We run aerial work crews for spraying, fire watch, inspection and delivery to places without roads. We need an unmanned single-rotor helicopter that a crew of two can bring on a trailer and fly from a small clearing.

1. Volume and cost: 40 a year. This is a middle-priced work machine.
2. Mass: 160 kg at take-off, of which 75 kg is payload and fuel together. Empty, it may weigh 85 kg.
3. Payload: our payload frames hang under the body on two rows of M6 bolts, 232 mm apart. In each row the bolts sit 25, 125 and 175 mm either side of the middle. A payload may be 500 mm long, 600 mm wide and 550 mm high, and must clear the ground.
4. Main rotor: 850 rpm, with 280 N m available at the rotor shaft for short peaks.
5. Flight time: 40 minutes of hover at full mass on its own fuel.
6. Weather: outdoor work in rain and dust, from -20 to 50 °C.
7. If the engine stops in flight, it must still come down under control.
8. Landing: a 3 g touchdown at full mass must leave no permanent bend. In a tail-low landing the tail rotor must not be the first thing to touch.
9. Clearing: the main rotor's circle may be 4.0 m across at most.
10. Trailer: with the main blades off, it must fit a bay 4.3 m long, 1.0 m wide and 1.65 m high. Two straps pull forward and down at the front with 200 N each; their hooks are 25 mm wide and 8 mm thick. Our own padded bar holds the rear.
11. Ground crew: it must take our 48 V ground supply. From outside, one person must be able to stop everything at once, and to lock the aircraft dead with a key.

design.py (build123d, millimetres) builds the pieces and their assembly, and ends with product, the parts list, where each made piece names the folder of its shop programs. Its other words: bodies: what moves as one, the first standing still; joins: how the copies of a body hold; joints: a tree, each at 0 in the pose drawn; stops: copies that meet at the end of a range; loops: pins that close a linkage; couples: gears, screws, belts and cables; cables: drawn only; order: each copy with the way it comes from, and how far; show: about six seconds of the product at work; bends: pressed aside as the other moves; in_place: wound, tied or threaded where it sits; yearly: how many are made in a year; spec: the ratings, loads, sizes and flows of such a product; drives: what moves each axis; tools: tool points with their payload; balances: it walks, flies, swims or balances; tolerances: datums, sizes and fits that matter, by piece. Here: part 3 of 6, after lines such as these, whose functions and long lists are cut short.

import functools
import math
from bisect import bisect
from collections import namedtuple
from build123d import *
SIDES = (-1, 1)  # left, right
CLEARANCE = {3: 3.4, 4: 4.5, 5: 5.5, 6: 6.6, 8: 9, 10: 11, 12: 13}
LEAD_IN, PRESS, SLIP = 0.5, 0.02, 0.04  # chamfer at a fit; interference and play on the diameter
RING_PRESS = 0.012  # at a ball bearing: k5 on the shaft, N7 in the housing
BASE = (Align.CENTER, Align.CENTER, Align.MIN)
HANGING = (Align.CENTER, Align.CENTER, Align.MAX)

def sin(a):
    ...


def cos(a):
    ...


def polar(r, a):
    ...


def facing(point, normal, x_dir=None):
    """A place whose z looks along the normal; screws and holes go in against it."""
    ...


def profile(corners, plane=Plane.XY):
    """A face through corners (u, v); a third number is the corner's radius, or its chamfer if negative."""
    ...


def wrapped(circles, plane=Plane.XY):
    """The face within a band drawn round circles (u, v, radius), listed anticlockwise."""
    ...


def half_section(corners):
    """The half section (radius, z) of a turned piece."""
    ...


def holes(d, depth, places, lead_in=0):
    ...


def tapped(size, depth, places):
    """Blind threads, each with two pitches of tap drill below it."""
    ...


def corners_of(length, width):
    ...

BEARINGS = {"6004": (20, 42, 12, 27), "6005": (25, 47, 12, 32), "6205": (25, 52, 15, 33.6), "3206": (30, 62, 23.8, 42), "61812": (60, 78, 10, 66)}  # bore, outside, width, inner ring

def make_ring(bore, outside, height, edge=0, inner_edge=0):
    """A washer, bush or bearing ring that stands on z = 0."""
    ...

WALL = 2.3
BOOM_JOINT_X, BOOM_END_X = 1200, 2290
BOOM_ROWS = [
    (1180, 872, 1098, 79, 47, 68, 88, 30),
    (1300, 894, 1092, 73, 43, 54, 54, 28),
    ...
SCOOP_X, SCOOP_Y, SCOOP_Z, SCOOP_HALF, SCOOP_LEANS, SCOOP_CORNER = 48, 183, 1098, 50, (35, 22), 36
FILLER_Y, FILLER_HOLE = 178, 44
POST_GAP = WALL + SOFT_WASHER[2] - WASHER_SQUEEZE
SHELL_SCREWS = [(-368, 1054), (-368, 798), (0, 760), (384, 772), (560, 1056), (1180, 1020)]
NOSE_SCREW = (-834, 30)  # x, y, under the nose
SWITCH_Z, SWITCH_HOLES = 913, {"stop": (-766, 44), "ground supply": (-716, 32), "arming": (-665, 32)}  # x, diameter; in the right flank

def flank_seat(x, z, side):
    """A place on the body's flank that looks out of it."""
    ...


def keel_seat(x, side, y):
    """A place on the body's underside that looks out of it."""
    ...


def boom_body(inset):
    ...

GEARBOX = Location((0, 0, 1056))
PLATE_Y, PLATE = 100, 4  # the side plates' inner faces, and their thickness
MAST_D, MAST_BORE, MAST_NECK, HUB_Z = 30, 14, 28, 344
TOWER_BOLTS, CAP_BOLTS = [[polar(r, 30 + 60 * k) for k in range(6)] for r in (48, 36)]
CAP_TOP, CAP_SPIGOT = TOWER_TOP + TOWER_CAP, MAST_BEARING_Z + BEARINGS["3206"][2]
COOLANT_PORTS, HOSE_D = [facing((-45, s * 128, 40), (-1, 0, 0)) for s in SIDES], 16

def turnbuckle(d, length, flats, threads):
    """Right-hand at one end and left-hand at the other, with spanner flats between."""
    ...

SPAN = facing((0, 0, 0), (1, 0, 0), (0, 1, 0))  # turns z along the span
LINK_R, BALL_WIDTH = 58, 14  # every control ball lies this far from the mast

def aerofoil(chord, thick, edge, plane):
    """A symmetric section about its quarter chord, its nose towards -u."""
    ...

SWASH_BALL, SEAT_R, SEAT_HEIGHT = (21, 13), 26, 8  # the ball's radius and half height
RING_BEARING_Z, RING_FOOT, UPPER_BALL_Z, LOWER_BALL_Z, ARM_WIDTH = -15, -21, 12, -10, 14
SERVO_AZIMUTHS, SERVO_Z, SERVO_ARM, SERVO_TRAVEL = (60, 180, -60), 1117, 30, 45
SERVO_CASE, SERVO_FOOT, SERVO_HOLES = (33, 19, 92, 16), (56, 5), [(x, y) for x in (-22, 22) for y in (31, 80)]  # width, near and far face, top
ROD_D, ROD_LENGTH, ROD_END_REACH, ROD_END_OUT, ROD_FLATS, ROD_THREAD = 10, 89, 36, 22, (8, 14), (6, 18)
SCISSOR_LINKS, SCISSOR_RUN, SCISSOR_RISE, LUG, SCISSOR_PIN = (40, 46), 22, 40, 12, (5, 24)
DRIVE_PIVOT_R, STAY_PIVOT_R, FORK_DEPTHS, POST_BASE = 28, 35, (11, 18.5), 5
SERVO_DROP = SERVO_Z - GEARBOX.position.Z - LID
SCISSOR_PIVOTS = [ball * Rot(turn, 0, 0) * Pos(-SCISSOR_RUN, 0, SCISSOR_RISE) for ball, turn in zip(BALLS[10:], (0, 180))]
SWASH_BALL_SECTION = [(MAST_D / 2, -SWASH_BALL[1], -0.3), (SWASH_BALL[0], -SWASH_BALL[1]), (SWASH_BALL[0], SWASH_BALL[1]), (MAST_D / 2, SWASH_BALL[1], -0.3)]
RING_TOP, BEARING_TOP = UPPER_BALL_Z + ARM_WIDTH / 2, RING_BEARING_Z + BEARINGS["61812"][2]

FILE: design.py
TURNING_RING = [(23, RING_FOOT), (30 + PRESS / 4, RING_FOOT, -LEAD_IN), (30 + PRESS / 4, RING_BEARING_Z - 1.6), (29.1, RING_BEARING_Z - 1.6), (29.1, RING_BEARING_Z),
                (30 + PRESS / 4, RING_BEARING_Z), (30 + PRESS / 4, BEARING_TOP), (32.5, BEARING_TOP), (32.5, RING_TOP - ARM_WIDTH), (62, RING_TOP - ARM_WIDTH), (62, RING_TOP),
                (SEAT_R, RING_TOP, -LEAD_IN), (SEAT_R, SEAT_HEIGHT + 2.15), (27.5, SEAT_HEIGHT + 2.15), (27.5, SEAT_HEIGHT), (SEAT_R, SEAT_HEIGHT), (SEAT_R, -SEAT_HEIGHT), (23, -SEAT_HEIGHT)]
RING_SEAT_R = (BEARINGS["61812"][1] - RING_PRESS) / 2
FIXED_RING = [(RING_SEAT_R, RING_FOOT, -LEAD_IN), (69, RING_FOOT), (69, BEARING_TOP + 3), (36.5, BEARING_TOP + 3), (36.5, BEARING_TOP), (RING_SEAT_R, BEARING_TOP),
              (RING_SEAT_R, RING_BEARING_Z), (40.1, RING_BEARING_Z), (40.1, RING_BEARING_Z - 2.15), (RING_SEAT_R, RING_BEARING_Z - 2.15)]
COLLAR_R, COLLAR_SLIT, COLLAR_EARS, COLLAR_SCREW_X = 20, 4, 9, -25
POST_RISE = SCISSOR_PIVOTS[1].position.Z - GEARBOX.position.Z - CAP_TOP


def make_swash_ball():
    with BuildPart() as ball:
        Sphere(SWASH_BALL[0])
        revolve(half_section(SWASH_BALL_SECTION), mode=Mode.INTERSECT)
    return ball.part


SEAT_BLANK = [(0, 0), (SEAT_R - SLIP / 2, 0, -0.4), (SEAT_R - SLIP / 2, SEAT_HEIGHT, -0.4), (0, SEAT_HEIGHT)]


def make_ball_seat():
    with BuildPart() as seat:
        revolve(half_section(SEAT_BLANK))
        Sphere(SWASH_BALL[0] + 0.05, mode=Mode.SUBTRACT)
    return seat.part


def star(radius, azimuths, lug_at):
    """The outline of a swashplate ring: radial arms for the links, and a lug beside the scissor's ball."""
    with BuildSketch() as outline:
        Circle(radius)
        for a in azimuths:
            add(Rot(0, 0, a) * profile([(0, -ARM_WIDTH / 2), (LINK_R - BALL_WIDTH / 2, -ARM_WIDTH / 2, 1), (LINK_R - BALL_WIDTH / 2, ARM_WIDTH / 2, 1), (0, ARM_WIDTH / 2)]))
        near, far = BALL_WIDTH / 2, BALL_WIDTH / 2 + ARM_WIDTH - 1
        add(profile([(0, near), (lug_at + 7, near, 1), (lug_at + 7, far, 2), (0, far)]))
        fillet([v for v in outline.vertices() if abs(math.hypot(v.X, v.Y) - radius) < 0.01 and abs(v.Y) > 0.01], 5.5)
    return outline.sketch.face()


def ring_holes(azimuths, lug_at, z):
    return [Rot(0, 0, a) * facing((LINK_R - BALL_WIDTH / 2, 0, z), (1, 0, 0)) for a in azimuths] + [facing((lug_at, BALL_WIDTH / 2, z), (0, -1, 0))]


TURNING_HOLES, FIXED_HOLES = ring_holes((-90, 90), DRIVE_PIVOT_R + SCISSOR_RUN, UPPER_BALL_Z), ring_holes(SERVO_AZIMUTHS, STAY_PIVOT_R + SCISSOR_RUN, LOWER_BALL_Z)


def make_turning_ring():
    with BuildPart() as ring:
        revolve(half_section(TURNING_RING))
        extrude(star(33, (-90, 90), DRIVE_PIVOT_R + SCISSOR_RUN), -RING_FOOT, both=True, mode=Mode.INTERSECT)
        tapped(6, 13, TURNING_HOLES[:-1])
        holes(6, ARM_WIDTH, TURNING_HOLES[-1:])
    return ring.part


def make_fixed_ring():
    with BuildPart() as ring:
        revolve(half_section(FIXED_RING))
        extrude(star(44, SERVO_AZIMUTHS, STAY_PIVOT_R + SCISSOR_RUN), -RING_FOOT, both=True, mode=Mode.INTERSECT)
        holes(6, ARM_WIDTH, FIXED_HOLES)
    return ring.part


def make_servo():
    width, near, far, top = SERVO_CASE
    with BuildPart() as case:
        extrude(profile([(-width / 2, -SERVO_DROP), (width / 2, -SERVO_DROP), (width / 2, top, 6), (-width / 2, top, 6)], Plane.XZ.offset(-near)), far - near, dir=(0, 1, 0))
        with BuildSketch(Plane.XY.offset(-SERVO_DROP)):
            with Locations((0, (near + far) / 2)):
                RectangleRounded(SERVO_FOOT[0], far - near, 4)
        extrude(amount=SERVO_FOOT[1])
        with Locations((0, far - 12, top)):
            Cylinder(6, 8, align=BASE)  # keyed M12 socket
        holes(14.1, 12, [facing((0, near, 0), (0, -1, 0))])
        holes(CLEARANCE[4], SERVO_FOOT[1], [(x, y, SERVO_FOOT[1] - SERVO_DROP) for x, y in SERVO_HOLES])
    return case.part


def make_servo_arm():
    face = Plane.XZ.offset(-BALL_WIDTH / 2)
    with BuildPart() as arm:
        extrude(wrapped([(0, 0, 11), (-SERVO_ARM, 0, 6.5)], face), 11, dir=(0, 1, 0))
        with Locations(face):
            Cylinder(7, SERVO_CASE[1] + 11.9 - BALL_WIDTH / 2, align=HANGING)
        holes(6, 11, [face.location * Pos(-SERVO_ARM, 0, 0)])
    return arm.part


def make_rod_end():
    with BuildPart() as eye:
        Cylinder(10, 6.8, rotation=(90, 0, 0))
        Cylinder(3, ROD_END_REACH, align=HANGING)
        Sphere(6.85, mode=Mode.SUBTRACT)
    return eye.part


def make_rod_end_ball():
    with BuildPart() as ball:
        Sphere(6.8)
        Cylinder(4, BALL_WIDTH, rotation=(90, 0, 0))
        Cylinder(3.02, BALL_WIDTH, rotation=(90, 0, 0), mode=Mode.SUBTRACT)
    return ball.part


def make_control_rod():
    """A twentieth of a turn is 0.1 degree of pitch."""
    return turnbuckle(ROD_D, ROD_LENGTH, ROD_FLATS, ROD_THREAD)


def pin_hole(x, z, half):
    return facing((x, half, z), (0, 1, 0))


def make_scissor_link():
    length, width = SCISSOR_LINKS[0], SCISSOR_PIN[1]
    with BuildPart() as link:
        extrude(wrapped([(0, 0, LUG / 2), (length, 0, LUG / 2)], Plane.XZ), width / 2, both=True)
        with BuildSketch():
            for x, depth in zip((0, length), FORK_DEPTHS):
                with Locations((x, 0)):
                    RectangleRounded(2 * depth, LUG + 0.2, 1.6)
        extrude(amount=LUG, both=True, mode=Mode.SUBTRACT)
        holes(SCISSOR_PIN[0] + 0.03, width, [pin_hole(x, 0, width / 2) for x in (0, length)])
    return link.part


KNUCKLE_PIN = ROD_END_OUT - SCISSOR_LINKS[1]


def make_scissor_knuckle():
    with BuildPart() as knuckle:
        Box(LUG, LUG, LUG / 2 - KNUCKLE_PIN, align=HANGING)
        tapped(6, 16, [Location()])
        holes(SCISSOR_PIN[0] - PRESS, LUG, [pin_hole(0, KNUCKLE_PIN, LUG / 2)])
    return knuckle.part


def make_drive_collar():
    with BuildPart() as collar:
        with BuildSketch() as outline:
            Circle(COLLAR_R)
            add(profile([(0, -LUG / 2), (DRIVE_PIVOT_R + LUG / 2, -LUG / 2), (DRIVE_PIVOT_R + LUG / 2, LUG / 2), (0, LUG / 2)]))
            add(profile([(0, -COLLAR_EARS), (COLLAR_SCREW_X - 6, -COLLAR_EARS, 1), (COLLAR_SCREW_X - 6, COLLAR_EARS, 1), (0, COLLAR_EARS)]))
            fillet([v for v in outline.vertices() if abs(math.hypot(v.X, v.Y) - COLLAR_R) < 0.01], 1.6)
            Circle(MAST_D / 2, mode=Mode.SUBTRACT)
            Rectangle(2 * COLLAR_R, COLLAR_SLIT, align=(Align.MAX, Align.CENTER), mode=Mode.SUBTRACT)
        extrude(amount=LUG / 2, both=True)
        holes(SCISSOR_PIN[0] - PRESS, LUG, [pin_hole(DRIVE_PIVOT_R, 0, LUG / 2)])
        holes(5, 2 * COLLAR_EARS, [pin_hole(COLLAR_SCREW_X, 0, COLLAR_EARS)])
        holes(CLEARANCE[5], COLLAR_EARS, [pin_hole(COLLAR_SCREW_X, 0, COLLAR_EARS)])
    return collar.part


def make_stay_post():
    x, y = CAP_BOLTS[0]
    with BuildPart() as post:
        extrude(profile([(x - 7, 0), (x + 7, 0), (x + 7, POST_BASE), (x + 1, POST_BASE + 8, 8), (STAY_PIVOT_R + 8, POST_RISE + 5.5, 5), (STAY_PIVOT_R - 6, POST_RISE + 5.5, 5), (x - 7, POST_BASE)], Plane.XZ), y + 7, both=True)
        with Locations(*((x, s * (y + LUG / 2), POST_BASE) for s in SIDES)):
            Box(40, 2 * y, 2 * POST_RISE, align=BASE, mode=Mode.SUBTRACT)
        holes(CLEARANCE[5], POST_BASE, [(x, s * y, POST_BASE) for s in SIDES])
        holes(SCISSOR_PIN[0] - PRESS, LUG, [pin_hole(STAY_PIVOT_R, POST_RISE, LUG / 2)])
    return post.part


# ---------------------------------------------------------------- boom and tail
BOOM_Z, TAIL_X = 1020, 2515
BOOM_TUBE, TAIL_TUBE = (80, 1.5, 165, 1900), (50, 2, 1840, 2490)  # diameter, wall, from, to
REDUCER_LENGTH, REDUCER_BOLT, SADDLES_X = 60, 1875, (190, 570)
SADDLE, SADDLE_DEPTH, SADDLE_BOLTS, SADDLE_HOLES, CLAMP_BOLT, CLAMP_GAP, CLAMP_EAR = 16, 54, (-42, -14), (68, -24, 20), 52, 1, 30
CLAMP_WALL = 12  # its screws are tightened to 6 N m, and the gap to the saddle stays open
WEB_BOLTS, WEB_THREAD, WEB_EDGE, WEB_PIN_HOLE = (-75, -25, 25, 75), 12, 12, 12  # a web under both saddles takes the tail's thrust into the side plates
WEB_WINDOW, WEB_WINDOW_PITCH = 96, 120  # the avionics' leads rise through them
FORMERS_X, FORMER_WIDTH, FORMER_WALL, GLUE_LINE = (1550, 1960), 20, 3, 0.15
BLOCK, BLOCK_X, BLOCK_BOLT, MOTOR_BOLTS = 58, (-65, 22), -45, corners_of(31, 31)
LEAD_WAY, LEAD_BUNDLE, LEAD_EXIT = 24, 17, facing((0, 0, -BLOCK / 2), (0, 0, -1))  # for the motor's leads
LEAD_SLOT, LEAD_SPREAD, GUIDE_LENGTH, SPACER_THICK, SPACERS_X = (14.6, 7.4), 9, 12, 8, (600, 1020, 1440)
BOOM_PIN, BOOM_PIN_HOLE = facing((0, -SADDLE_DEPTH, 0), (0, -1, 0)), 6.1  # a screw in the front saddle places and clocks the boom
GUARD_TOP, GUARD_LEAN, GUARD_LENGTH, GUARD_DEPTHS, GUARD_SHEET = (2543, 0, 1068), 10, 525, (84, 46), 2
GUARD_HEAD, GUARD_SLOTS, GUARD_RUNGS = 92, 3, 9
TAIL_ROTOR_D, TAIL_BLADE_AT, TAIL_BLADE_PITCH, MOTOR, PROP_HUB, PROP_BOLTS = 815, 37, 280, (45, 14, 55), (24, 14), corners_of(22, 22)
PROP_ROWS = [(16, 26, 12), (45, 36, 10), (90, 58, 8), (160, 72, 7), (260, 62, 5.5), (350, 46, 4), (392, 32, 2.6), (TAIL_ROTOR_D / 2, 14, 1.4)]  # radius, chord, thickness
FIN_ROWS = [(1060, 2080, 2298, 62), (1086, 2142, 2301, 56), (1208, 2232, 2325, 37)]  # height, leading and trailing edge, width
BOOM = Location((0, 0, BOOM_Z))
ALONG_BOOM = BOOM * SPAN
TAIL = BOOM * Pos(TAIL_X, 0, 0)
GUARD = Pos(GUARD_TOP) * Rot(0, -GUARD_LEAN, 0)
TAIL_MOTOR = TAIL * facing((0, BLOCK / 2 + GUARD_SHEET, 0), (0, 1, 0), (1, 0, 0))
PROPELLER = TAIL_MOTOR * Rot(0, 0, TAIL_BLADE_AT)
REDUCER_R = BOOM_TUBE[0] / 2 - BOOM_TUBE[1] - 0.15
REDUCER = [(TAIL_TUBE[0] / 2 + 0.1, -REDUCER_LENGTH), (REDUCER_R, -REDUCER_LENGTH, -1), (REDUCER_R, 0), (BOOM_TUBE[0] / 2, 0), (BOOM_TUBE[0] / 2, 4, -1), (TAIL_TUBE[0] / 2 + 0.1, 4, -LEAD_IN)]


def cross_hole(z, r):
    """Upright on the aircraft, through a piece that lies along the boom."""
    return facing((0, r, z), (0, 1, 0))


def tube(d, wall, start, end, bolts, pins=()):
    with BuildPart() as length:
        Cylinder(d / 2, end - start, align=BASE)
        Hole(d / 2 - wall)
        for x, size in bolts:
            holes(CLEARANCE[size], d, [cross_hole(x - start, d / 2)])
        for place in pins:
            holes(BOOM_PIN_HOLE, 2 * wall, [place])
    return length.part


BOOM_TUBE_BOLTS, TAIL_TUBE_BOLTS = [(REDUCER_BOLT, 6)], [(REDUCER_BOLT, 6), (TAIL_X + BLOCK_BOLT, 6)]
BOOM_TUBE_PINS = [facing((0, -BOOM_TUBE[0] / 2, SADDLES_X[0] - BOOM_TUBE[2]), (0, -1, 0))]


def make_boom_tube():
    return tube(*BOOM_TUBE, BOOM_TUBE_BOLTS, BOOM_TUBE_PINS)


def make_tail_tube():
    return tube(*TAIL_TUBE, TAIL_TUBE_BOLTS)


def lead_disc(d):
    with BuildSketch() as disc:
        Circle(d / 2)
        with GridLocations(2 * LEAD_SPREAD, 0, 2, 1):
            SlotOverall(*LEAD_SLOT, rotation=90, mode=Mode.SUBTRACT)
    return disc.sketch


def make_lead_guide():
    """Bonded in where a screw crosses the tail tube, it leads the motor's wires round the screw."""
    with BuildPart() as guide:
        extrude(lead_disc(TAIL_TUBE[0] - 2 * TAIL_TUBE[1] - 2 * GLUE_LINE), GUIDE_LENGTH / 2, both=True)
        chamfer(guide.edges().filter_by(Plane.XY), 0.8)
        holes(CLEARANCE[6], TAIL_TUBE[0], [cross_hole(0, TAIL_TUBE[0] / 2)])
    return guide.part


def make_lead_spacer():
    """Holds the motor's wires in the middle of the boom tube."""
    with BuildPart() as spacer:
        extrude(lead_disc(BOOM_TUBE[0] - 2 * BOOM_TUBE[1] + 2), SPACER_THICK)
    return spacer.part


def make_reducer():
    with BuildPart() as reducer:
        revolve(half_section(REDUCER))
        holes(CLEARANCE[6], BOOM_TUBE[0], [cross_hole(REDUCER_BOLT - BOOM_TUBE[3], BOOM_TUBE[0] / 2)])
    return reducer.part


def saddle_end_holes():
    return [facing((s * PLATE_Y, v, 0), (s, 0, 0)) for s in SIDES for v in SADDLE_BOLTS]


def clamp_holes(v):
    return [facing((s * CLAMP_BOLT, v, 0), (0, 1, 0)) for s in SIDES]


def web_holes():
    return [facing((u, -SADDLE_DEPTH, 0), (0, -1, 0)) for u in WEB_BOLTS]


def make_boom_saddle():
    u, v, d = SADDLE_HOLES
    with BuildPart() as saddle:
        extrude(profile([(-PLATE_Y, -SADDLE_DEPTH, 2), (PLATE_Y, -SADDLE_DEPTH, 2), (PLATE_Y, -CLAMP_GAP, 2), (-PLATE_Y, -CLAMP_GAP, 2)]), SADDLE / 2, both=True)
        Hole(BOOM_TUBE[0] / 2)
        holes(d, SADDLE, [(s * u, v, SADDLE / 2) for s in SIDES])
        tapped(6, 14, saddle_end_holes())
        tapped(6, 16, clamp_holes(-CLAMP_GAP))
        tapped(6, WEB_THREAD, web_holes())
        holes(6, SADDLE_DEPTH, [BOOM_PIN])
    return saddle.part


def make_saddle_web():
    span = SADDLES_X[1] - SADDLES_X[0]
    with BuildPart() as web:
        with BuildSketch():
            RectangleRounded(span + 2 * WEB_EDGE, TRAY_WIDTH, 6)
            with GridLocations(WEB_WINDOW_PITCH, 0, 2, 1):
                Circle(WEB_WINDOW / 2, mode=Mode.SUBTRACT)
        extrude(amount=SHEET)
        holes(CLEARANCE[6], SHEET, [(s * span / 2, y, SHEET) for s in SIDES for y in WEB_BOLTS])
        holes(WEB_PIN_HOLE, SHEET, [(-span / 2, 0, SHEET)])
    return web.part


def make_boom_clamp():
    r = BOOM_TUBE[0] / 2
    with BuildPart() as clamp:
        with BuildSketch() as outline:
            Circle(r + CLAMP_WALL)
            RectangleRounded(2 * CLAMP_BOLT + 16, 2 * (CLAMP_GAP + CLAMP_EAR), 2)
            fillet([v for v in outline.vertices() if abs(math.hypot(v.X, v.Y) - r - CLAMP_WALL) < 0.01], 3.2)
            Circle(r, mode=Mode.SUBTRACT)
            split(bisect_by=Plane.ZX.offset(CLAMP_GAP))
        extrude(amount=SADDLE / 2, both=True)
        holes(CLEARANCE[6], CLAMP_EAR, clamp_holes(CLAMP_GAP + CLAMP_EAR))
    return clamp.part


def skin_slice(start, end, inset):
    """Both halves of the boom's fairing between two stations, solid, about the boom's axis at the first."""
    half = boom_body(inset).split(Plane.YZ.offset(start)).split(Plane.YZ.offset(end), Keep.BOTTOM).split(Plane.XZ)
    return Pos(-start, 0, -BOOM_Z) * half.fuse(half.mirror(Plane.XZ))


def former(x, width, tube_d):
    """A rim that the skin lies on, a web, and a hub for the tube."""
    with BuildPart() as ring:
        add(skin_slice(x, x + width, WALL + GLUE_LINE))
        add(Pos(FORMER_WALL, 0, 0) * skin_slice(x + FORMER_WALL, x + width + 1, WALL + GLUE_LINE + FORMER_WALL), mode=Mode.SUBTRACT)
        with Locations(SPAN):
            Cylinder(tube_d / 2 + FORMER_WALL, width, align=BASE)
            Hole(tube_d / 2 + GLUE_LINE, 2 * width)
    return ring.part


INSERT = (5, 6, 10)  # thread, outside, length
FORMER_SEATS = [Pos(-BOOM_JOINT_X - 1, 0, -BOOM_Z) * flank_seat(*SHELL_SCREWS[-1], s) * Pos(0, 0, -POST_GAP) for s in SIDES]


def make_joint_former():
    start = SHELL_SCREWS[-1][0] - 10
    with BuildPart() as ring:
        add(former(BOOM_JOINT_X + 1, FORMER_WIDTH, BOOM_TUBE[0]))
        with Locations(SPAN):
            Cylinder(BOOM_TUBE[0] / 2 + FORMER_WALL, BOOM_JOINT_X - start, align=HANGING)
        with Locations(*FORMER_SEATS):
            Cylinder(8, 36, align=HANGING)
        with Locations(SPAN):
            Hole(BOOM_TUBE[0] / 2 + GLUE_LINE, 100)
        holes(INSERT[1], INSERT[2] + 4, FORMER_SEATS)
    return ring.part


NOSE_TIE, NOSE_SEATS = keel_seat(NOSE_SCREW[0], 0, NOSE_SCREW[1]), [keel_seat(NOSE_SCREW[0], s, NOSE_SCREW[1]) for s in SIDES]
TIE_SEATS = [NOSE_TIE.inverse() * seat * Pos(0, 0, -POST_GAP) for seat in NOSE_SEATS]


def make_nose_tie():
    """Joins the two shells under the nose."""
    first, second = (seat * Pos(0, 0, -10) for seat in TIE_SEATS)
    with BuildPart() as tie:
        with Locations(*TIE_SEATS):
            Cylinder(9, 18, align=HANGING)
        with Locations(facing(first.position, first.position - second.position)):
            Cylinder(6, 2 * NOSE_SCREW[1], align=HANGING)
        holes(INSERT[1], INSERT[2] + 4, TIE_SEATS)
    return tie.part


def make_insert():
    with BuildPart() as insert:
        Cylinder(INSERT[1] / 2, INSERT[2], align=HANGING)
        Hole(INSERT[0] / 2)
    return insert.part


def make_middle_former():
    return former(FORMERS_X[0], FORMER_WIDTH, BOOM_TUBE[0])


def make_rear_former():
    return former(FORMERS_X[1], FORMER_WIDTH, TAIL_TUBE[0])

def make_fairing_end():
    start, end = BOOM_END_X + GLUE_LINE, BOOM_ROWS[-1][0] - 1
    with BuildPart() as cap:
        add(skin_slice(start, end, 0))
        add(Pos(-FORMER_WIDTH, 0, 0) * skin_slice(start - FORMER_WIDTH, start, WALL + GLUE_LINE))
        with Locations(SPAN):
            Hole(TAIL_TUBE[0] / 2 + GLUE_LINE, 100)
    return cap.part


def make_fin():
    section = lambda z, lead, trail, width, inset: profile([(lead + inset, -0.3 * width + inset, 0.28 * width - inset), (trail - inset, -width / 2 + inset, 0.2 * width - inset),
                                                            (trail - inset, width / 2 - inset, 0.2 * width - inset), (lead + inset, 0.3 * width - inset, 0.28 * width - inset)], Plane.XY.offset(z))
    crown = boom_body(-GLUE_LINE).split(Plane.XZ)
    with BuildPart() as fin:
        loft([section(*row, 0) for row in FIN_ROWS], ruled=True)
        fillet(fin.faces().sort_by(Axis.Z)[-1].edges(), 3)
        loft([section(z, *row, WALL) for z, (_, *row) in zip((FIN_ROWS[0][0] - 1, FIN_ROWS[1][0] - 1, FIN_ROWS[2][0] - 3), FIN_ROWS)], ruled=True, mode=Mode.SUBTRACT)
        add([crown, crown.mirror(Plane.XZ)], mode=Mode.SUBTRACT)
    return fin.part


def make_tail_block():
    (front, rear), front_face = BLOCK_X, facing((BLOCK_X[0], 0, 0), (-1, 0, 0))
    with BuildPart() as block:
        extrude(profile([(front, -BLOCK / 2, 3), (rear, -BLOCK / 2, 5), (rear, BLOCK / 2, 5), (front, BLOCK / 2, 3)], Plane.XZ), BLOCK / 2, both=True)
        holes(TAIL_TUBE[0] + 0.2, TAIL_TUBE[3] - TAIL_X - front, [front_face], LEAD_IN)
        holes(LEAD_WAY, LEAD_WAY / 2 + 1 - front, [front_face])
        holes(LEAD_WAY, BLOCK / 2, [LEAD_EXIT])
        holes(CLEARANCE[5], BLOCK, [facing((x, BLOCK / 2, z), (0, 1, 0)) for x, z in MOTOR_BOLTS])
        holes(CLEARANCE[6], BLOCK, [(BLOCK_BOLT, 0, BLOCK / 2)])
    return block.part


def make_lead_bush(seat):
    """A rubber plug that the tail motor's leads pass through; it is squeezed in its seat."""
    r, bore = seat / 2 + 0.3, LEAD_BUNDLE / 2
    with BuildPart() as bush:
        revolve(half_section([(bore, -6, 1), (r, -6, -0.8), (r, 0), (r + 1.2, 0), (r + 1.2, 2, 1), (bore, 2, 1)]))
    return bush.part


def make_guard_side():
    top, foot = GUARD_DEPTHS
    edge = lambda v: -top - (top - foot) * v / GUARD_LENGTH
    pitch = (GUARD_LENGTH - GUARD_HEAD) / GUARD_SLOTS
    with BuildPart() as side:
        with BuildSketch():
            add(profile([(0, 0), (-top, 0, 6), (-foot, -GUARD_LENGTH, 6), (0, -GUARD_LENGTH)]))
            for high, low in ((-GUARD_HEAD - k * pitch, 16 - GUARD_HEAD - (k + 1) * pitch) for k in range(GUARD_SLOTS)):
                add(profile([(-15, high, 6), (edge(high) + 11, high, 6), (edge(low) + 11, low, 6), (-15, low, 6)]), mode=Mode.SUBTRACT)
            with Locations(*((p.X, p.Z) for p in ((GUARD.inverse() * TAIL * Pos(x, 0, z)).position for x, z in MOTOR_BOLTS))):
                Circle(CLEARANCE[5] / 2 + 0.25, mode=Mode.SUBTRACT)
        extrude(amount=GUARD_SHEET)
    return side.part


def make_guard_web():
    pitch = (GUARD_LENGTH - 12) / GUARD_RUNGS
    with BuildPart() as web:
        with BuildSketch():
            with Locations((0, -GUARD_LENGTH / 2)):
                Rectangle(BLOCK, GUARD_LENGTH)
                with GridLocations(0, pitch, 1, GUARD_RUNGS):
                    RectangleRounded(34, pitch - 14, 6, mode=Mode.SUBTRACT)
        extrude(amount=GUARD_SHEET)
    return web.part


def make_tail_motor_stator():
    r, base, top = MOTOR
    with BuildPart() as stator:
        revolve(half_section([(0, 0), (r - 8, 0, -1), (r - 8, base - 2), (r - 6, base), (r - 6, top - 12), (8.05, top - 12), (8.05, 4), (0, 4)]))
        holes(5, 11, [facing((x, y, 0), (0, 0, -1)) for x, y in MOTOR_BOLTS])
    return stator.part


def make_tail_motor_bell():
    r, base, top = MOTOR
    with BuildPart() as bell:
        revolve(half_section([(0, 4.1), (8, 4.1), (8, top - 11.5), (r - 5.5, top - 11.5), (r - 5.5, base), (r, base, -1), (r, top, -5), (5, top), (5, top + 8, -LEAD_IN), (0, top + 8)]))
        holes(8, 12, [(*polar(30, 45 * k + 22.5), top) for k in range(8)])
        holes(4, 10, [(x, y, top) for x, y in PROP_BOLTS])
    return bell.part


def make_tail_propeller():
    r, thick = PROP_HUB
    angle = lambda radius: min(math.degrees(math.atan(TAIL_BLADE_PITCH / 2 / math.pi / radius)), radius / 3)
    with BuildPart() as blade:
        loft([aerofoil(chord, t, 0.6, Plane((x, 0.15 * chord, thick / 2), (0, -cos(angle(x)), sin(angle(x))), (1, 0, 0))) for x, chord, t in PROP_ROWS])
    with BuildPart() as propeller:
        Cylinder(r, thick, align=BASE)
        with PolarLocations(0, 2):
            add(blade.part)
        holes(10.05, thick, [(0, 0, thick)])
        holes(CLEARANCE[4], thick, [(x, y, thick) for x, y in PROP_BOLTS])
    return propeller.part


# ---------------------------------------------------------------- cooling
COOLER = Pos(-671, 0, 1052) * Rot(0, -20, 0)  # the top of the fan panel
FAN, FAN_DEPTH, FAN_BORE, FAN_BOLTS, FAN_BLADES, FAN_WIRE = 120, 38, 115.6, corners_of(105, 105), 7, 1.6
FAN_CENTRES, PANEL_SIZE, PANEL_BOLTS, SHEET = corners_of(206, 124), (368, 312), corners_of(348, 160), 2
FANS = [COOLER * Pos(x, y, 0) for x, y in FAN_CENTRES]
GROMMET, GROMMETS_AT = (5.5, 12, 15, 2), [(0, s * 145) for s in SIDES]  # bore, groove, outside and lip, for the fans' leads
# the fans draw 0.14 m3/s each up through the core and out of the nose, so that engine and electrics lie in the air that comes in at the belly and the vents;
# the core sheds 13 kW at 100 C into air of 50 C, and 16 kW at the 110 C that its pressure cap allows
RADIATOR, RADIATOR_FOOT, RADIATOR_TANK, RADIATOR_PLENUM = (372, 272, 58), 4, 24, 10
RADIATOR_PORTS = [facing((RADIATOR[0] / 2 + 22, -70, -20), (1, 0, 0)), facing((RADIATOR[0] / 2 + 10, 52, -46), (0, 0, -1))]


def make_fan_panel():
    with BuildPart() as panel:
        with BuildSketch():
            RectangleRounded(*PANEL_SIZE, 12)
            with Locations(*FAN_CENTRES):
                Circle(FAN_BORE / 2, mode=Mode.SUBTRACT)
                with Locations(*FAN_BOLTS):
                    Circle(CLEARANCE[4] / 2, mode=Mode.SUBTRACT)
            with Locations(*PANEL_BOLTS):
                Circle(CLEARANCE[5] / 2, mode=Mode.SUBTRACT)
            with Locations(*GROMMETS_AT):
                Circle(GROMMET[1] / 2, mode=Mode.SUBTRACT)
        extrude(amount=-SHEET)
    return panel.part


def make_grommet():
    (bore, groove, outside), lip = (d / 2 for d in GROMMET[:3]), GROMMET[3]
    with BuildPart() as grommet:
        revolve(half_section([(bore, -SHEET - lip), (outside, -SHEET - lip, 1.5), (outside, -SHEET), (groove, -SHEET), (groove, 0), (outside, 0), (outside, lip, 1.5), (bore, lip)]))
    return grommet.part


def make_fan_frame():
    """The air leaves past its struts, which lie uppermost."""
    with BuildPart() as frame:
        with BuildSketch():
            RectangleRounded(FAN, FAN, 6)
        extrude(amount=FAN_DEPTH)
        Hole(FAN_BORE / 2)
        with Locations((0, 0, FAN_DEPTH)):
            Cylinder(21, 3.4, align=HANGING)
            with PolarLocations(0, 2, 45, 180):
                Box(FAN_BORE + 4, 4.4, 3.4, align=HANGING)
        holes(4.3, FAN_DEPTH, [(x, y, FAN_DEPTH) for x, y in FAN_BOLTS])
    return frame.part


def make_fan_impeller():
    low, high = 0.5, FAN_DEPTH - 3.5
    with BuildPart() as blade:
        loft([profile([(-half, -0.6), (half, -0.6), (half, 0.6), (-half, 0.6)], Plane((r, 0, (low + high) / 2), (0, cos(lean), sin(lean)), (1, 0, 0)))
              for r, lean, half in ((17, 60, 16), (52, 40, 22))])
    with BuildPart() as impeller:
        revolve(half_section([(0, low), (21, low), (21, high, 2), (0, high)]))
        with PolarLocations(0, FAN_BLADES):
            add(blade.part)
    return impeller.part


def make_fan_guard():
    """Rings of wire on two crossed ribs that end in eyes."""
    w, eye = FAN_WIRE, math.hypot(*FAN_BOLTS[0])
    rib = [(eye - 3, 0), (eye - 3, w), (eye - 7, w), (eye - 14, 3 + w), (0, 3 + w), (0, 3), (eye - 14.5, 3), (eye - 7.5, 0)]
    with BuildPart() as guard:
        for a in range(45, 360, 90):
            extrude(Rot(0, 0, a) * profile(rib, Plane.XZ), w / 2, both=True)
        with Locations(*FAN_BOLTS):
            add(make_ring(4.6, 8.6, w))
        for r in range(16, 60, 8):
            revolve(Plane.XZ * Pos(r, 3 + 1.2 * w) * Face(Wire.make_circle(w / 2)))
    return guard.part


def make_radiator():
    (length, width, depth), top = RADIATOR, -SHEET
    with BuildPart() as radiator:
        with Locations((0, 0, top)):
            Box(length, width, depth, align=HANGING)
            Box(length - 2 * RADIATOR_TANK, width - 8, RADIATOR_PLENUM, align=HANGING, mode=Mode.SUBTRACT)  # the shroud's room
            with GridLocations(0, 12, 1, 22):
                Box(length - 2 * RADIATOR_TANK, 7, depth, align=HANGING, mode=Mode.SUBTRACT)
        with Locations(*((x, y, top - depth) for x, y in PANEL_BOLTS)):
            Cylinder(8, RADIATOR_FOOT, align=HANGING)
        with Locations(*RADIATOR_PORTS):
            Cylinder(HOSE_D / 2, 36, align=HANGING)
        with Locations(RADIATOR_PORTS[1] * Pos(0, 0, -28)):
            Box(24, 24, 20)  # the outlet's elbow
        with Locations((length / 2 + 17.5, 112, top - 12)):
            Cylinder(19, 34)  # header tank with its pressure cap
        holes(CLEARANCE[5], depth + RADIATOR_FOOT, [(x, y, top) for x, y in PANEL_BOLTS])
    return radiator.part


# ---------------------------------------------------------------- battery, tanks and equipment
BAR, BAR_HOLES = 16, (40, 80)
FRONT_TRAY, REAR_TRAY, DECK = Location((-640, 0, 888)), Location((390, 0, 858)), Location((408, 0, 1128))  # their undersides
TRAYS = {"Front tray": (FRONT_TRAY, 200, (-110, 175)), "Rear tray": (REAR_TRAY, 270, (-145, 145)), "Deck": (DECK, 164, (-153, 96))}  # place, between its bars, from and to
TRAY_WIDTH, TRAY_RIB_X = 196, -9  # a third bar stiffens the rear tray
TRAY_OPENINGS = {"Front tray": [(-50, 58, 40)], "Rear tray": [(105, 24, 10.2)]}
DECK_WIDTH, DECK_LIP, DECK_BEND = 220, 12, 2
ANTENNA_RISE, CRADLE = 42, (8, 44, 10)  # width, span and place of the saddle's two ribs
ANTENNA_SADDLE = BOOM * Pos(1000, 0, ANTENNA_RISE)  # 630 behind the front antenna, for the heading
UNIT_SEATS = {**{name: place for name, (place, *_) in TRAYS.items()}, "Antenna saddle": ANTENNA_SADDLE}
UNITS = {"Engine controller": ("Front tray", -50, -36, 70, 100, 28), "Power unit": ("Front tray", 40, 0, 90, 150, 50),  # seat, x, y, length, width, height
         "Coolant pump": ("Front tray", 142, 48, 60, 90, 60), "Fuel pump": ("Front tray", 142, -48, 48, 90, 44),
         "Flight computer": ("Rear tray", -70, -50, 104, 80, 36), "Navigation unit": ("Rear tray", 60, 0, 60, 46, 28), "Radio": ("Rear tray", 60, 62, 96, 56, 22),
         "Tail speed controller": ("Rear tray", 60, -62, 116, 58, 34), "Front antenna": ("Deck", -38, 54, 60, 60, 22), "Rear antenna": ("Antenna saddle", 0, 0, 60, 60, 22)}
FLOATING, ISOLATOR = ("Flight computer", "Navigation unit"), (10, 10, 8)  # diameter, height, studs; they float at 40 and 70 Hz, well under the engine's 157
UNIT_INSET, UNIT_THREAD, SOCKET, ROW_PITCH = 8, 10, (8, 10), 44
SOCKET_ROWS = {"Engine controller": (4, 22, 2), "Power unit": (6, 24, 2), "Coolant pump": (2, 60, 1), "Fuel pump": (2, 60, 1), "Flight computer": (3, 30, 2),  # count, pitch, rows
               "Navigation unit": (3, 18, 1), "Radio": (2, 30, 1), "Tail speed controller": (6, 18, 1)}
BOARD_SIZE, BOARD_CORNER, BOARD_THICK, BOARD_BOLTS, STANDOFF, BOARD_XY = (100, 70), 3, 1.6, corners_of(90, 60), 12, (-72, 46)
BOARD_SOCKETS = {"supply": (-30, 26), "coolant pump": (-8, 27), "fuel pump": (12, 27), "engine": (31, 26),
                 "oil": (-32, -27), "left tank": (-17, -27), "right tank": (-2, -27), "stop": (11, -27), "flight computer": (30, -26)}
BOARD, COVER = (REAR_TRAY * Pos(*BOARD_XY, SHEET + z) for z in (STANDOFF, 0))
COVER_ROOM, COVER_WALL, COVER_FLANGE, COVER_BOLTS = (BOARD_SIZE[0] + 2, BOARD_SIZE[1] + 2, 61), 3, (100, 6), corners_of(70, 90)  # the flange's width and thickness
GASKET_WIDTH, GASKET_THICK, GASKET_SQUEEZED = 5, 3, 2
PANEL_SOCKET, PANEL_NUT, PANEL_PITCH = (20, 4, 16, 15), (19, 3), 25  # IEC 61076-2 M12: flange and its height, thread and its length
COVER_PORTS = {name: Pos(column * PANEL_PITCH, row * PANEL_PITCH, COVER_ROOM[2] + COVER_WALL) for name, (column, row) in {
    "supply": (-1.5, 1), "coolant pump": (-0.5, 1), "fuel pump": (0.5, 1), "engine": (1.5, 1), "stop": (0.5, 0),
    "oil": (-1.5, -1), "left tank": (-0.5, -1), "right tank": (0.5, -1), "flight computer": (1.5, -1), "vent": (-0.5, 0)}.items()}
AERIAL, AERIAL_STUD = REAR_TRAY * Pos(*TRAY_OPENINGS["Rear tray"][0][:2], 0), 12
BOX, BOX_X, BOX_WALL, BOX_EARS, BOX_LEAD = (162, 52, 76), -715, 3, [(-47, 36), (25, 36), (97, -17)], (16, 14)  # it brings the switches out to the shell's right flank
SWITCH_BOX, SWITCH_BUSH, SWITCH_NUT = facing((BOX_X, PLATE_Y + PLATE, SWITCH_Z), (0, 1, 0), (1, 0, 0)), 22, (29, 6)
SWITCHES = {name: SWITCH_BOX * Pos(x - BOX_X, 0, BOX[2]) for name, (x, _) in SWITCH_HOLES.items()}
SWITCH_DEPTHS = {"stop": 40, "ground supply": 24, "arming": 48}
CHIN = FRONT_TRAY * Pos(0, 0, -BAR)
CHIN_PROFILE, CHIN_HALF, CHIN_FLANGE, CHIN_WALL = [(-126, 0), (-41, -202), (15, -202), (80, -152), (80, 0)], 67, 5, 2.5
CHIN_BOLTS = corners_of(TRAYS["Front tray"][1], 2 * BAR_HOLES[1])
BATTERY, BATTERY_X, PAD, PAD_SQUEEZED = (79, 127, 191), -4, (20, 110, 8), 5.5
BATTERY_FLOOR = BAR - PAD_SQUEEZED - BATTERY[2]
CHIN_GUTTER, CHIN_DRAIN = 44, 4  # rain that comes in at the fans runs out of each of the chin's three rooms
TANK, TANK_Z, TANK_WALL, TANK_EDGE, TANK_MOUTH, TANK_OUTLET = (390, 90, 156), 1000, 3, 10, 26, 12
SUMP, SUMP_CORNER, NECK, SENDER_HOLE, SENDER_Y = (80, 20, 22), 12, (35.5, 11), 18, -25  # half lengths at the floor and at the bottom, depth; diameter, height
FILLER_SEAL, OUTLET_SEAL, SENDER_SEAL = (TANK_MOUTH - 7, TANK_MOUTH + 1, 10), (TANK_OUTLET - 4.4, TANK_OUTLET + 0.8, 7), (SENDER_HOLE - 6, SENDER_HOLE + 1, 7)  # rubber sleeves, squeezed in the tank's wall
FILLER_BOOT, TAP_LENGTH, SENDER_HEAD, HOSE_TAIL = (NECK[0] - 2.5, FILLER_HOLE + 1, 19), 32, (28, 10), (6.4, 12)
HEADER, HEADER_SIZE, HEADER_FOOT = Location((84, 0, 768)), (100, 64, 84), (20, 96, 3)  # both tanks drain into it, and its air goes back up to them
HEADER_INLETS = [facing((SCOOP_X - HEADER.position.X, s * HEADER_SIZE[1] / 2, 64), (0, s, 0)) for s in SIDES]
HEADER_VENTS, HEADER_OUTLET = [Pos(26, s * 18, HEADER_SIZE[2]) for s in SIDES], facing((-HEADER_SIZE[0] / 2, 0, 14), (-1, 0, 0))
STRAP_WIDTH, STRAP_SHEET, STRAP_FOOT, STRAPS_X = 20, 0.8, 22, (-100, 100)
STRAP_BOLT, STRAP_PINCH = TANK[2] / 2 + 14, 0.25  # a strap is drawn a little closer than the tank, whose foam pads take up its scatter
STRAP_REACH, STRAP_HALF = PAD_SQUEEZED + TANK[1] - STRAP_PINCH, TANK[2] / 2 - STRAP_PINCH
TANK_SIDES = [Pos(SCOOP_X, 0, TANK_Z) * Rot(0, 0, turn) * Pos(0, PLATE_Y + PLATE, 0) for turn in (180, 0)]  # on a plate's outer face, y outwards
TANK_MOUTH_Y = FILLER_Y - PLATE_Y - PLATE - PAD_SQUEEZED - TANK[1] / 2
TANKS = [p * Pos(0, PAD_SQUEEZED + TANK[1] / 2, 0) for p in TANK_SIDES]
STRAPS = [p * Pos(x, 0, 0) for p in TANK_SIDES for x in STRAPS_X]


def unit_place(name):
    seat, x, y, *_ = UNITS[name]
    return UNIT_SEATS[seat] * Pos(x, y, SHEET + ISOLATOR[1] * (name in FLOATING))


def unit_bolts(name):
    return corners_of(UNITS[name][3] - 2 * UNIT_INSET, UNITS[name][4] - 2 * UNIT_INSET)


def unit_sockets(name):
    """The tops of a unit's sockets or hose tails, in rows along its longer side."""
    (length, width, height), (count, pitch, rows) = UNITS[name][3:], SOCKET_ROWS.get(name, (1, 0, 1))
    spots = [((k - (count - 1) / 2) * pitch, (row - (rows - 1) / 2) * ROW_PITCH) for row in range(rows) for k in range(count)]
    return [Pos(*(spot if length >= width else spot[::-1]), height + SOCKET[1]) for spot in spots]


def make_unit(name, fins=0):
    """A cased unit on four M4 inserts, with keyed round sockets in its lid."""
    length, width, height = UNITS[name][3:]
    with BuildPart() as unit:
        with BuildSketch():
            RectangleRounded(length, width, 5)
        extrude(amount=height)
        chamfer(unit.edges().group_by(Axis.Z)[-1], 1.5)
        if fins:
            with Locations((0, 0, height)), GridLocations(0, (width - 12) / fins, 1, fins):
                Box(length, 4, 8, align=HANGING, mode=Mode.SUBTRACT)
        with Locations(*unit_sockets(name)):
            Cylinder(SOCKET[0], 2 * SOCKET[1], align=HANGING)
        holes(4, UNIT_THREAD, [facing((x, y, 0), (0, 0, -1)) for x, y in unit_bolts(name)])
    return unit.part


def make_pump(name):
    length, width, height = UNITS[name][3:]
    r = (height - 6) / 2
    with BuildPart() as pump:
        with BuildSketch():
            RectangleRounded(length, width, 4)
        extrude(amount=UNIT_THREAD + 2)
        with Locations((0, 0, height - r)):
            Cylinder(r, width - 4, rotation=(90, 0, 0))
        with Locations(*unit_sockets(name)):
            Cylinder(r / 3, r + SOCKET[1], align=HANGING)
        holes(4, UNIT_THREAD, [facing((x, y, 0), (0, 0, -1)) for x, y in unit_bolts(name)])
    return pump.part


def make_isolator():
    d, height, stud = ISOLATOR
    with BuildPart() as isolator:
        revolve(half_section([(0, -stud), (2, -stud, -0.4), (2, 0), (d / 2, 0), (d / 2, height), (2, height), (2, height + stud, -0.4), (0, height + stud)]))
    return isolator.part


def tray_bolts(name):
    return corners_of(TRAYS[name][1], 2 * BAR_HOLES[0]) + [(TRAY_RIB_X, s * BAR_HOLES[0]) for s in SIDES if name == "Rear tray"]


def tray_holes(name):
    """Each as x, y and diameter."""
    found = [*((x, y, CLEARANCE[5]) for x, y in tray_bolts(name)), *TRAY_OPENINGS.get(name, []),
             *((u[1] + x, u[2] + y, CLEARANCE[4]) for unit, u in UNITS.items() if u[0] == name for x, y in unit_bolts(unit))]
    return found + [(BOARD_XY[0] + x, BOARD_XY[1] + y, CLEARANCE[size]) for size, bolts in ((3, BOARD_BOLTS), (4, COVER_BOLTS)) for x, y in bolts if name == "Rear tray"]


def tray(name):
    start, end = TRAYS[name][2]
    with BuildPart() as plate:
        with BuildSketch():
            with Locations(((start + end) / 2, 0)):
                RectangleRounded(end - start, TRAY_WIDTH, 6)
        extrude(amount=SHEET)
        for x, y, d in tray_holes(name):
            holes(d, SHEET, [(x, y, SHEET)])
    return plate.part


def make_front_tray():
    return tray("Front tray")


def make_rear_tray():
    return tray("Rear tray")


def make_deck():
    """Catches the rain that falls through the shells' holes; its lips turn it aside, to run off outside the side plates."""
    (start, end), t, r = TRAYS["Deck"][2], SHEET, DECK_BEND
    with BuildPart() as deck:
        extrude(profile([(start, DECK_LIP), (start, 0, r + t), (end, 0, r + t), (end, DECK_LIP), (end - t, DECK_LIP), (end - t, t, r), (start + t, t, r), (start + t, DECK_LIP)], Plane.XZ),
                DECK_WIDTH / 2, both=True)
        for x, y, d in tray_holes("Deck"):
            holes(d, t, [(x, y, t)])
    return deck.part


def make_antenna_saddle():
    thick, span, x = CRADLE
    with BuildPart() as saddle:
        with BuildSketch():
            RectangleRounded(*UNITS["Rear antenna"][3:5], 5)
        extrude(amount=SHEET)
        with Locations(*((s * x, 0, 0) for s in SIDES)):
            Box(thick, span, 12, align=HANGING)
        with Locations(Pos(0, 0, -ANTENNA_RISE) * SPAN):
            Hole(BOOM_TUBE[0] / 2 + GLUE_LINE, 100)
        holes(CLEARANCE[4], SHEET, [(x, y, SHEET) for x, y in unit_bolts("Rear antenna")])
    return saddle.part


def make_switching_board():
    with BuildPart() as board:
        with BuildSketch():
            RectangleRounded(*BOARD_SIZE, BOARD_CORNER)
            with Locations(*BOARD_BOLTS):
                Circle(1.6, mode=Mode.SUBTRACT)
        extrude(amount=BOARD_THICK)
    return board.part


def make_board_cover():
    """Shuts the board in against the tray; its feet stop the gasket's squeeze at a third."""
    (length, width, height), w, (wide, thick), seal = COVER_ROOM, COVER_WALL, COVER_FLANGE, 2 * GASKET_WIDTH
    with BuildPart() as cover:
        with BuildSketch():
            RectangleRounded(length + 2 * w, width + 2 * w, BOARD_CORNER + w)
        extrude(amount=height + w)
        chamfer(cover.edges().group_by(Axis.Z)[-1], 1)
        with BuildSketch():
            RectangleRounded(length + seal, wide, 6)
        extrude(amount=thick)
        with BuildSketch():
            RectangleRounded(length, width, BOARD_CORNER)
        extrude(amount=height, mode=Mode.SUBTRACT)
        Box(length + seal, width + seal + 0.6, GASKET_SQUEEZED, align=BASE, mode=Mode.SUBTRACT)
        holes(PANEL_SOCKET[2] + 0.3, w, COVER_PORTS.values())
        holes(CLEARANCE[4], thick, [(x, y, thick) for x, y in COVER_BOLTS])
    return cover.part


def make_cover_gasket():
    length, width, _ = COVER_ROOM
    with BuildPart() as gasket:
        with BuildSketch():
            RectangleRounded(length + 2 * GASKET_WIDTH, width + 2 * GASKET_WIDTH, BOARD_CORNER + GASKET_WIDTH)
            RectangleRounded(length, width, BOARD_CORNER, mode=Mode.SUBTRACT)
        extrude(amount=GASKET_THICK)
    return gasket.part


def make_panel_socket():
    """A sealed socket; the vent has the same body."""
    flange, height, d, length = PANEL_SOCKET
    with BuildPart() as socket:
        revolve(half_section([(0, -length), (d / 2, -length, -0.8), (d / 2, 0), (flange / 2, 0), (flange / 2, height, -0.4), (0, height)]))
    return socket.part


def make_stop_button():
    """22 mm, 40 mm head, two break contacts."""
    with BuildPart() as button:
        revolve(half_section([(0, -40), (10, -40), (10, -13), (11, -13), (11, 0), (14.7, 0), (14.7, 11, 1.2), (9, 11), (9, 20), (20, 20, 1.5), (20, 39, 9), (0, 39)]))
    return button.part


def make_ground_socket():
    """With its cap on."""
    r, back = SWITCH_BUSH / 2, SWITCH_DEPTHS["ground supply"]
    with BuildPart() as plug:
        revolve(half_section([(0, -back), (r - 1, -back), (r - 1, -13), (r, -13), (r, 0), (14, 0), (14, 3), (12.5, 3), (12.5, 18, 2), (0, 18)]))
    return plug.part


def make_arming_switch():
    r, back = SWITCH_BUSH / 2, SWITCH_DEPTHS["arming"]
    with BuildPart() as switch:
        revolve(half_section([(0, -back), (21, -back, 2), (21, -BOX_WALL), (r, -BOX_WALL), (r, 9, -1), (5, 9), (5, 18), (0, 18)]))
        extrude(profile([(-10, 16, 3), (10, 16, 3), (10, 38, 5), (-10, 38, 5)], Plane.XZ), 3, both=True)
    return switch.part


def make_switch_box():
    (length, width, depth), w = BOX, BOX_WALL
    with BuildPart() as box:
        with BuildSketch():
            RectangleRounded(length, width, 6)
        extrude(amount=depth)
        for x, y in BOX_EARS:
            extrude(wrapped([(x, y, 8), (min(x, length / 2 - 12), max(min(y, width / 2 - 12), 12 - width / 2), 11)]), w)
        with BuildSketch():
            RectangleRounded(length - 2 * w, width - 2 * w, 6 - w)
        extrude(amount=depth - w, mode=Mode.SUBTRACT)
        holes(SWITCH_BUSH + 0.4, w, [(x - BOX_X, 0, depth) for x, _ in SWITCH_HOLES.values()])
        holes(CLEARANCE[5], w, [(x, y, w) for x, y in BOX_EARS])
        holes(8, w, [facing((length / 2, *BOX_LEAD), (1, 0, 0))])
    return box.part


def make_aerial():
    """Hangs under the rear tray by an M10 x 1 stud that carries its socket."""
    with BuildPart() as aerial:
        revolve(half_section([(0, -150), (5, -150, 4), (7, -20), (9, -20, -1), (9, 0), (5, 0), (5, AERIAL_STUD, -LEAD_IN), (0, AERIAL_STUD)]))
    return aerial.part


def make_battery_case():
    (front, _), (nose, floor), (heel, _), (back, knee), _ = CHIN_PROFILE
    ahead, behind_it, middle, w = BATTERY_X - BATTERY[0] / 2 - 0.5, BATTERY_X + BATTERY[0] / 2 + 0.5, (nose + heel) / 2, CHIN_WALL
    with BuildPart() as case:
        extrude(profile(CHIN_PROFILE, Plane.XZ), CHIN_HALF, both=True)
        fillet([e for e in case.edges() if e.center().Z < -1], 4)
        extrude(profile([(x, s * y, 8) for x, y, s in ((front - 4, 94, -1), (112, 94, -1), (112, 94, 1), (front - 4, 94, 1))]), -CHIN_FLANGE)
        with Locations((BATTERY_X, 0, BATTERY_FLOOR)):
            Box(BATTERY[0] + 1, BATTERY[1] + 1, BATTERY[2], align=BASE, mode=Mode.SUBTRACT)
        with Locations((middle, 0, BATTERY_FLOOR)):
            Box(CHIN_GUTTER, BATTERY[1] + 1, BATTERY_FLOOR - floor - w, align=HANGING, mode=Mode.SUBTRACT)
        rise = lambda x: floor * (x - front - 1.1 * w) / (nose - front)
        for room in ([(front + 1.1 * w, 0), (ahead - w, rise(ahead - w), 2), (ahead - w, 0)], [(behind_it + w, 0), (behind_it + w, floor + 24, 2), (back - w, knee + 2, 2), (back - w, 0)]):
            extrude(profile(room, Plane.XZ), CHIN_HALF - w, both=True, mode=Mode.SUBTRACT)
        holes(CLEARANCE[5], CHIN_FLANGE, CHIN_BOLTS)
        holes(CHIN_DRAIN, -floor, [(x, 0, 0) for x in (ahead - 2 * w, middle, behind_it + 2 * w)])
    return case.part


def make_battery():
    with BuildPart() as battery:
        Box(*BATTERY, align=BASE)
        fillet(battery.edges().filter_by(Axis.Z), 5)
    return battery.part


def make_foam_pad():
    with BuildPart() as pad:
        with BuildSketch():
            RectangleRounded(*PAD[:2], 3)
        extrude(amount=PAD[2])
    return pad.part


def tank_body(inset):
    """A box with a sump between its straps, and a filler neck."""
    (length, width, height), (rim, bottom, depth), r = TANK, SUMP, SUMP_CORNER
    half = [(bottom, -height / 2 - depth, r), (rim, -height / 2, r), (length / 2, -height / 2, r), (length / 2, height / 2, r)]
    with BuildPart() as body:
        with BuildSketch(Plane.XZ):
            add(profile([*half, *((-u, v, radius) for u, v, radius in half[::-1])]))
            offset(amount=-inset)
        extrude(amount=width / 2 - inset, both=True)
        fillet([e for face in body.faces().filter_by(Plane.XZ) for e in face.edges()], TANK_EDGE - inset)
        with Locations((0, TANK_MOUTH_Y, height / 2 + NECK[1] - inset)):
            Cylinder(NECK[0] / 2 - inset, NECK[1] + TANK_EDGE, align=HANGING)
        fillet(body.faces().sort_by(Axis.Z)[-1].edges(), TANK_WALL + 1 - inset)
        neck = [e for e in body.edges() if all(abs(math.hypot(p.X, p.Y - TANK_MOUTH_Y) - NECK[0] / 2 + inset) < 0.01 and 0 < p.Z < height / 2 + 0.01 for p in (e @ 0.2, e @ 0.8))]
        fillet(neck, 1 + inset)
    return body.part


def tank_ports():
    return [(TANK_MOUTH, Location((0, TANK_MOUTH_Y, TANK[2] / 2 + NECK[1]))), (TANK_OUTLET, facing((0, 0, -TANK[2] / 2 - SUMP[2]), (0, 0, -1))), (SENDER_HOLE, Location((0, SENDER_Y, TANK[2] / 2)))]


def make_fuel_tank():
    with BuildPart() as tank:
        add(tank_body(0))
        add(tank_body(TANK_WALL), mode=Mode.SUBTRACT)
        for d, place in tank_ports():
            holes(d, 2 * TANK_WALL, [place])
    return tank.part


def make_filler_cap():
    """It lies under the floor of the scoop, so that a shell comes off with the tank shut."""
    stem, _, seal = FILLER_SEAL
    with BuildPart() as cap:
        revolve(half_section([(0, -seal - 2), (TANK_MOUTH / 2 - 1, -seal - 2, -1), (TANK_MOUTH / 2 - 1, -seal), (stem / 2, -seal), (stem / 2, 0), (17, 0), (17, 5, -LEAD_IN), (0, 5)]))
        with BuildSketch(Plane.XY.offset(5)):  # the seam round its folding lever
            RectangleRounded(26, 10, 3)
            RectangleRounded(24, 8, 2, mode=Mode.SUBTRACT)
        extrude(amount=-2, mode=Mode.SUBTRACT)
    return cap.part


def make_tank_tap():
    (stem, _, seal), (tail, length) = OUTLET_SEAL, HOSE_TAIL
    with BuildPart() as tap:
        revolve(half_section([(0, -seal - 2), (TANK_OUTLET / 2 - 0.8, -seal - 2, -1), (TANK_OUTLET / 2 - 0.8, -seal), (stem / 2, -seal), (stem / 2, 0), (9, 0), (9, TAP_LENGTH - length, 1),
                              (tail / 2, TAP_LENGTH - length), (tail / 2, TAP_LENGTH, -LEAD_IN), (0, TAP_LENGTH)]))
        with Locations((0, 12, 11)):
            Box(5, 10, 16)  # the handle, open
        holes(4, TAP_LENGTH + seal + 2, [(0, 0, TAP_LENGTH)])
    return tap.part


def make_level_sender():
    """A tube that reaches into the sump; the header tank's vent comes in at its top."""
    (stem, _, _), (head, height), (tail, length) = SENDER_SEAL, SENDER_HEAD, HOSE_TAIL
    reach = TANK[2] + SUMP[2] - 10
    with BuildPart() as sender:
        revolve(half_section([(0, -reach), (stem / 2, -reach, -1), (stem / 2, 0), (head / 2, 0), (head / 2, height, 1), (tail / 2, height), (tail / 2, height + length, -LEAD_IN), (0, height + length)]))
        holes(4, reach + height + length, [(0, 0, height + length)])
    return sender.part


def make_header_tank():
    (tail, length), ports = HOSE_TAIL, [*HEADER_INLETS, *HEADER_VENTS, HEADER_OUTLET]
    with BuildPart() as header:
        Box(*HEADER_SIZE, align=BASE)
        fillet(header.edges(), 6)
        with BuildSketch():
            RectangleRounded(*HEADER_FOOT[:2], 4)
        extrude(amount=HEADER_FOOT[2])
        with Locations(*ports):
            Cylinder(tail / 2, length, align=BASE)
        with Locations((0, 0, HEADER_SIZE[2] / 2)):
            Box(*(size - 8 for size in HEADER_SIZE), mode=Mode.SUBTRACT)
        holes(4, length + 5, [port * Pos(0, 0, length) for port in ports])
        holes(CLEARANCE[5], HEADER_FOOT[2], [(0, s * BAR_HOLES[0], HEADER_FOOT[2]) for s in SIDES])
    return header.part


def make_tank_strap():
    t, reach, half = STRAP_SHEET, STRAP_REACH, STRAP_HALF
    inner = [(0, half + STRAP_FOOT), (0, half, 2 + t), (reach, half, TANK_EDGE)]
    outer = [(reach + t, half + t, TANK_EDGE + t), (t, half + t, 2), (t, half + STRAP_FOOT)]
    below = lambda corners: [(c[0], -c[1], *c[2:]) for c in corners[::-1]]
    with BuildPart() as strap:
        extrude(profile([*inner, *below(inner), *below(outer), *outer], Plane.YZ), STRAP_WIDTH / 2, both=True)
        holes(CLEARANCE[5], t, [facing((0, t, s * STRAP_BOLT), (0, 1, 0)) for s in SIDES])
    return strap.part


# ---------------------------------------------------------------- frame
BARS = [*(COOLER * Pos(x, 0, -SHEET - RADIATOR[2] - RADIATOR_FOOT - BAR / 2) for x, _ in PANEL_BOLTS[::2]), *(p * Pos(s * span / 2, 0, -BAR / 2) for p, span, _ in TRAYS.values() for s in SIDES),
        REAR_TRAY * Pos(TRAY_RIB_X, 0, -BAR / 2), HEADER * Pos(0, 0, -BAR / 2)]
BAR_ENDS = [facing((0, s * PLATE_Y, 0), (0, s, 0)) for s in SIDES]
SADDLES = [ALONG_BOOM * Pos(0, 0, x) for x in SADDLES_X]
SADDLE_WEB = BOOM * Pos(sum(SADDLES_X) / 2, 0, -SADDLE_DEPTH - SHEET)
RAIL, RAIL_LENGTH, RAIL_Z, RAIL_BOLTS, RAIL_BOLT_Z, RAIL_HOLES = (20, 3), 500, 728, (-220, -70, 70, 220), 12, (-175, -125, -25, 25, 125, 175)
RAILS = [Rot(0, 0, turn) * Pos(0, PLATE_Y + PLATE, RAIL_Z) for turn in (180, 0)]
# a shield between the exhaust pipe and the payload's front, measured from the right plate's lower edge: its inner, outer and lower edge; its tab's reach, start and top
PIPE_SHIELD, PIPE_SHIELD_SPAN, PIPE_SHIELD_TAB, PIPE_SHIELD_LIP = Pos(-259, PLATE_Y + PLATE, RAIL_Z), (-105, 41, -135), (37, 4, 28), 12
PIPE_SHIELD_BOLTS = [(-12, 15), (-29, 15)]
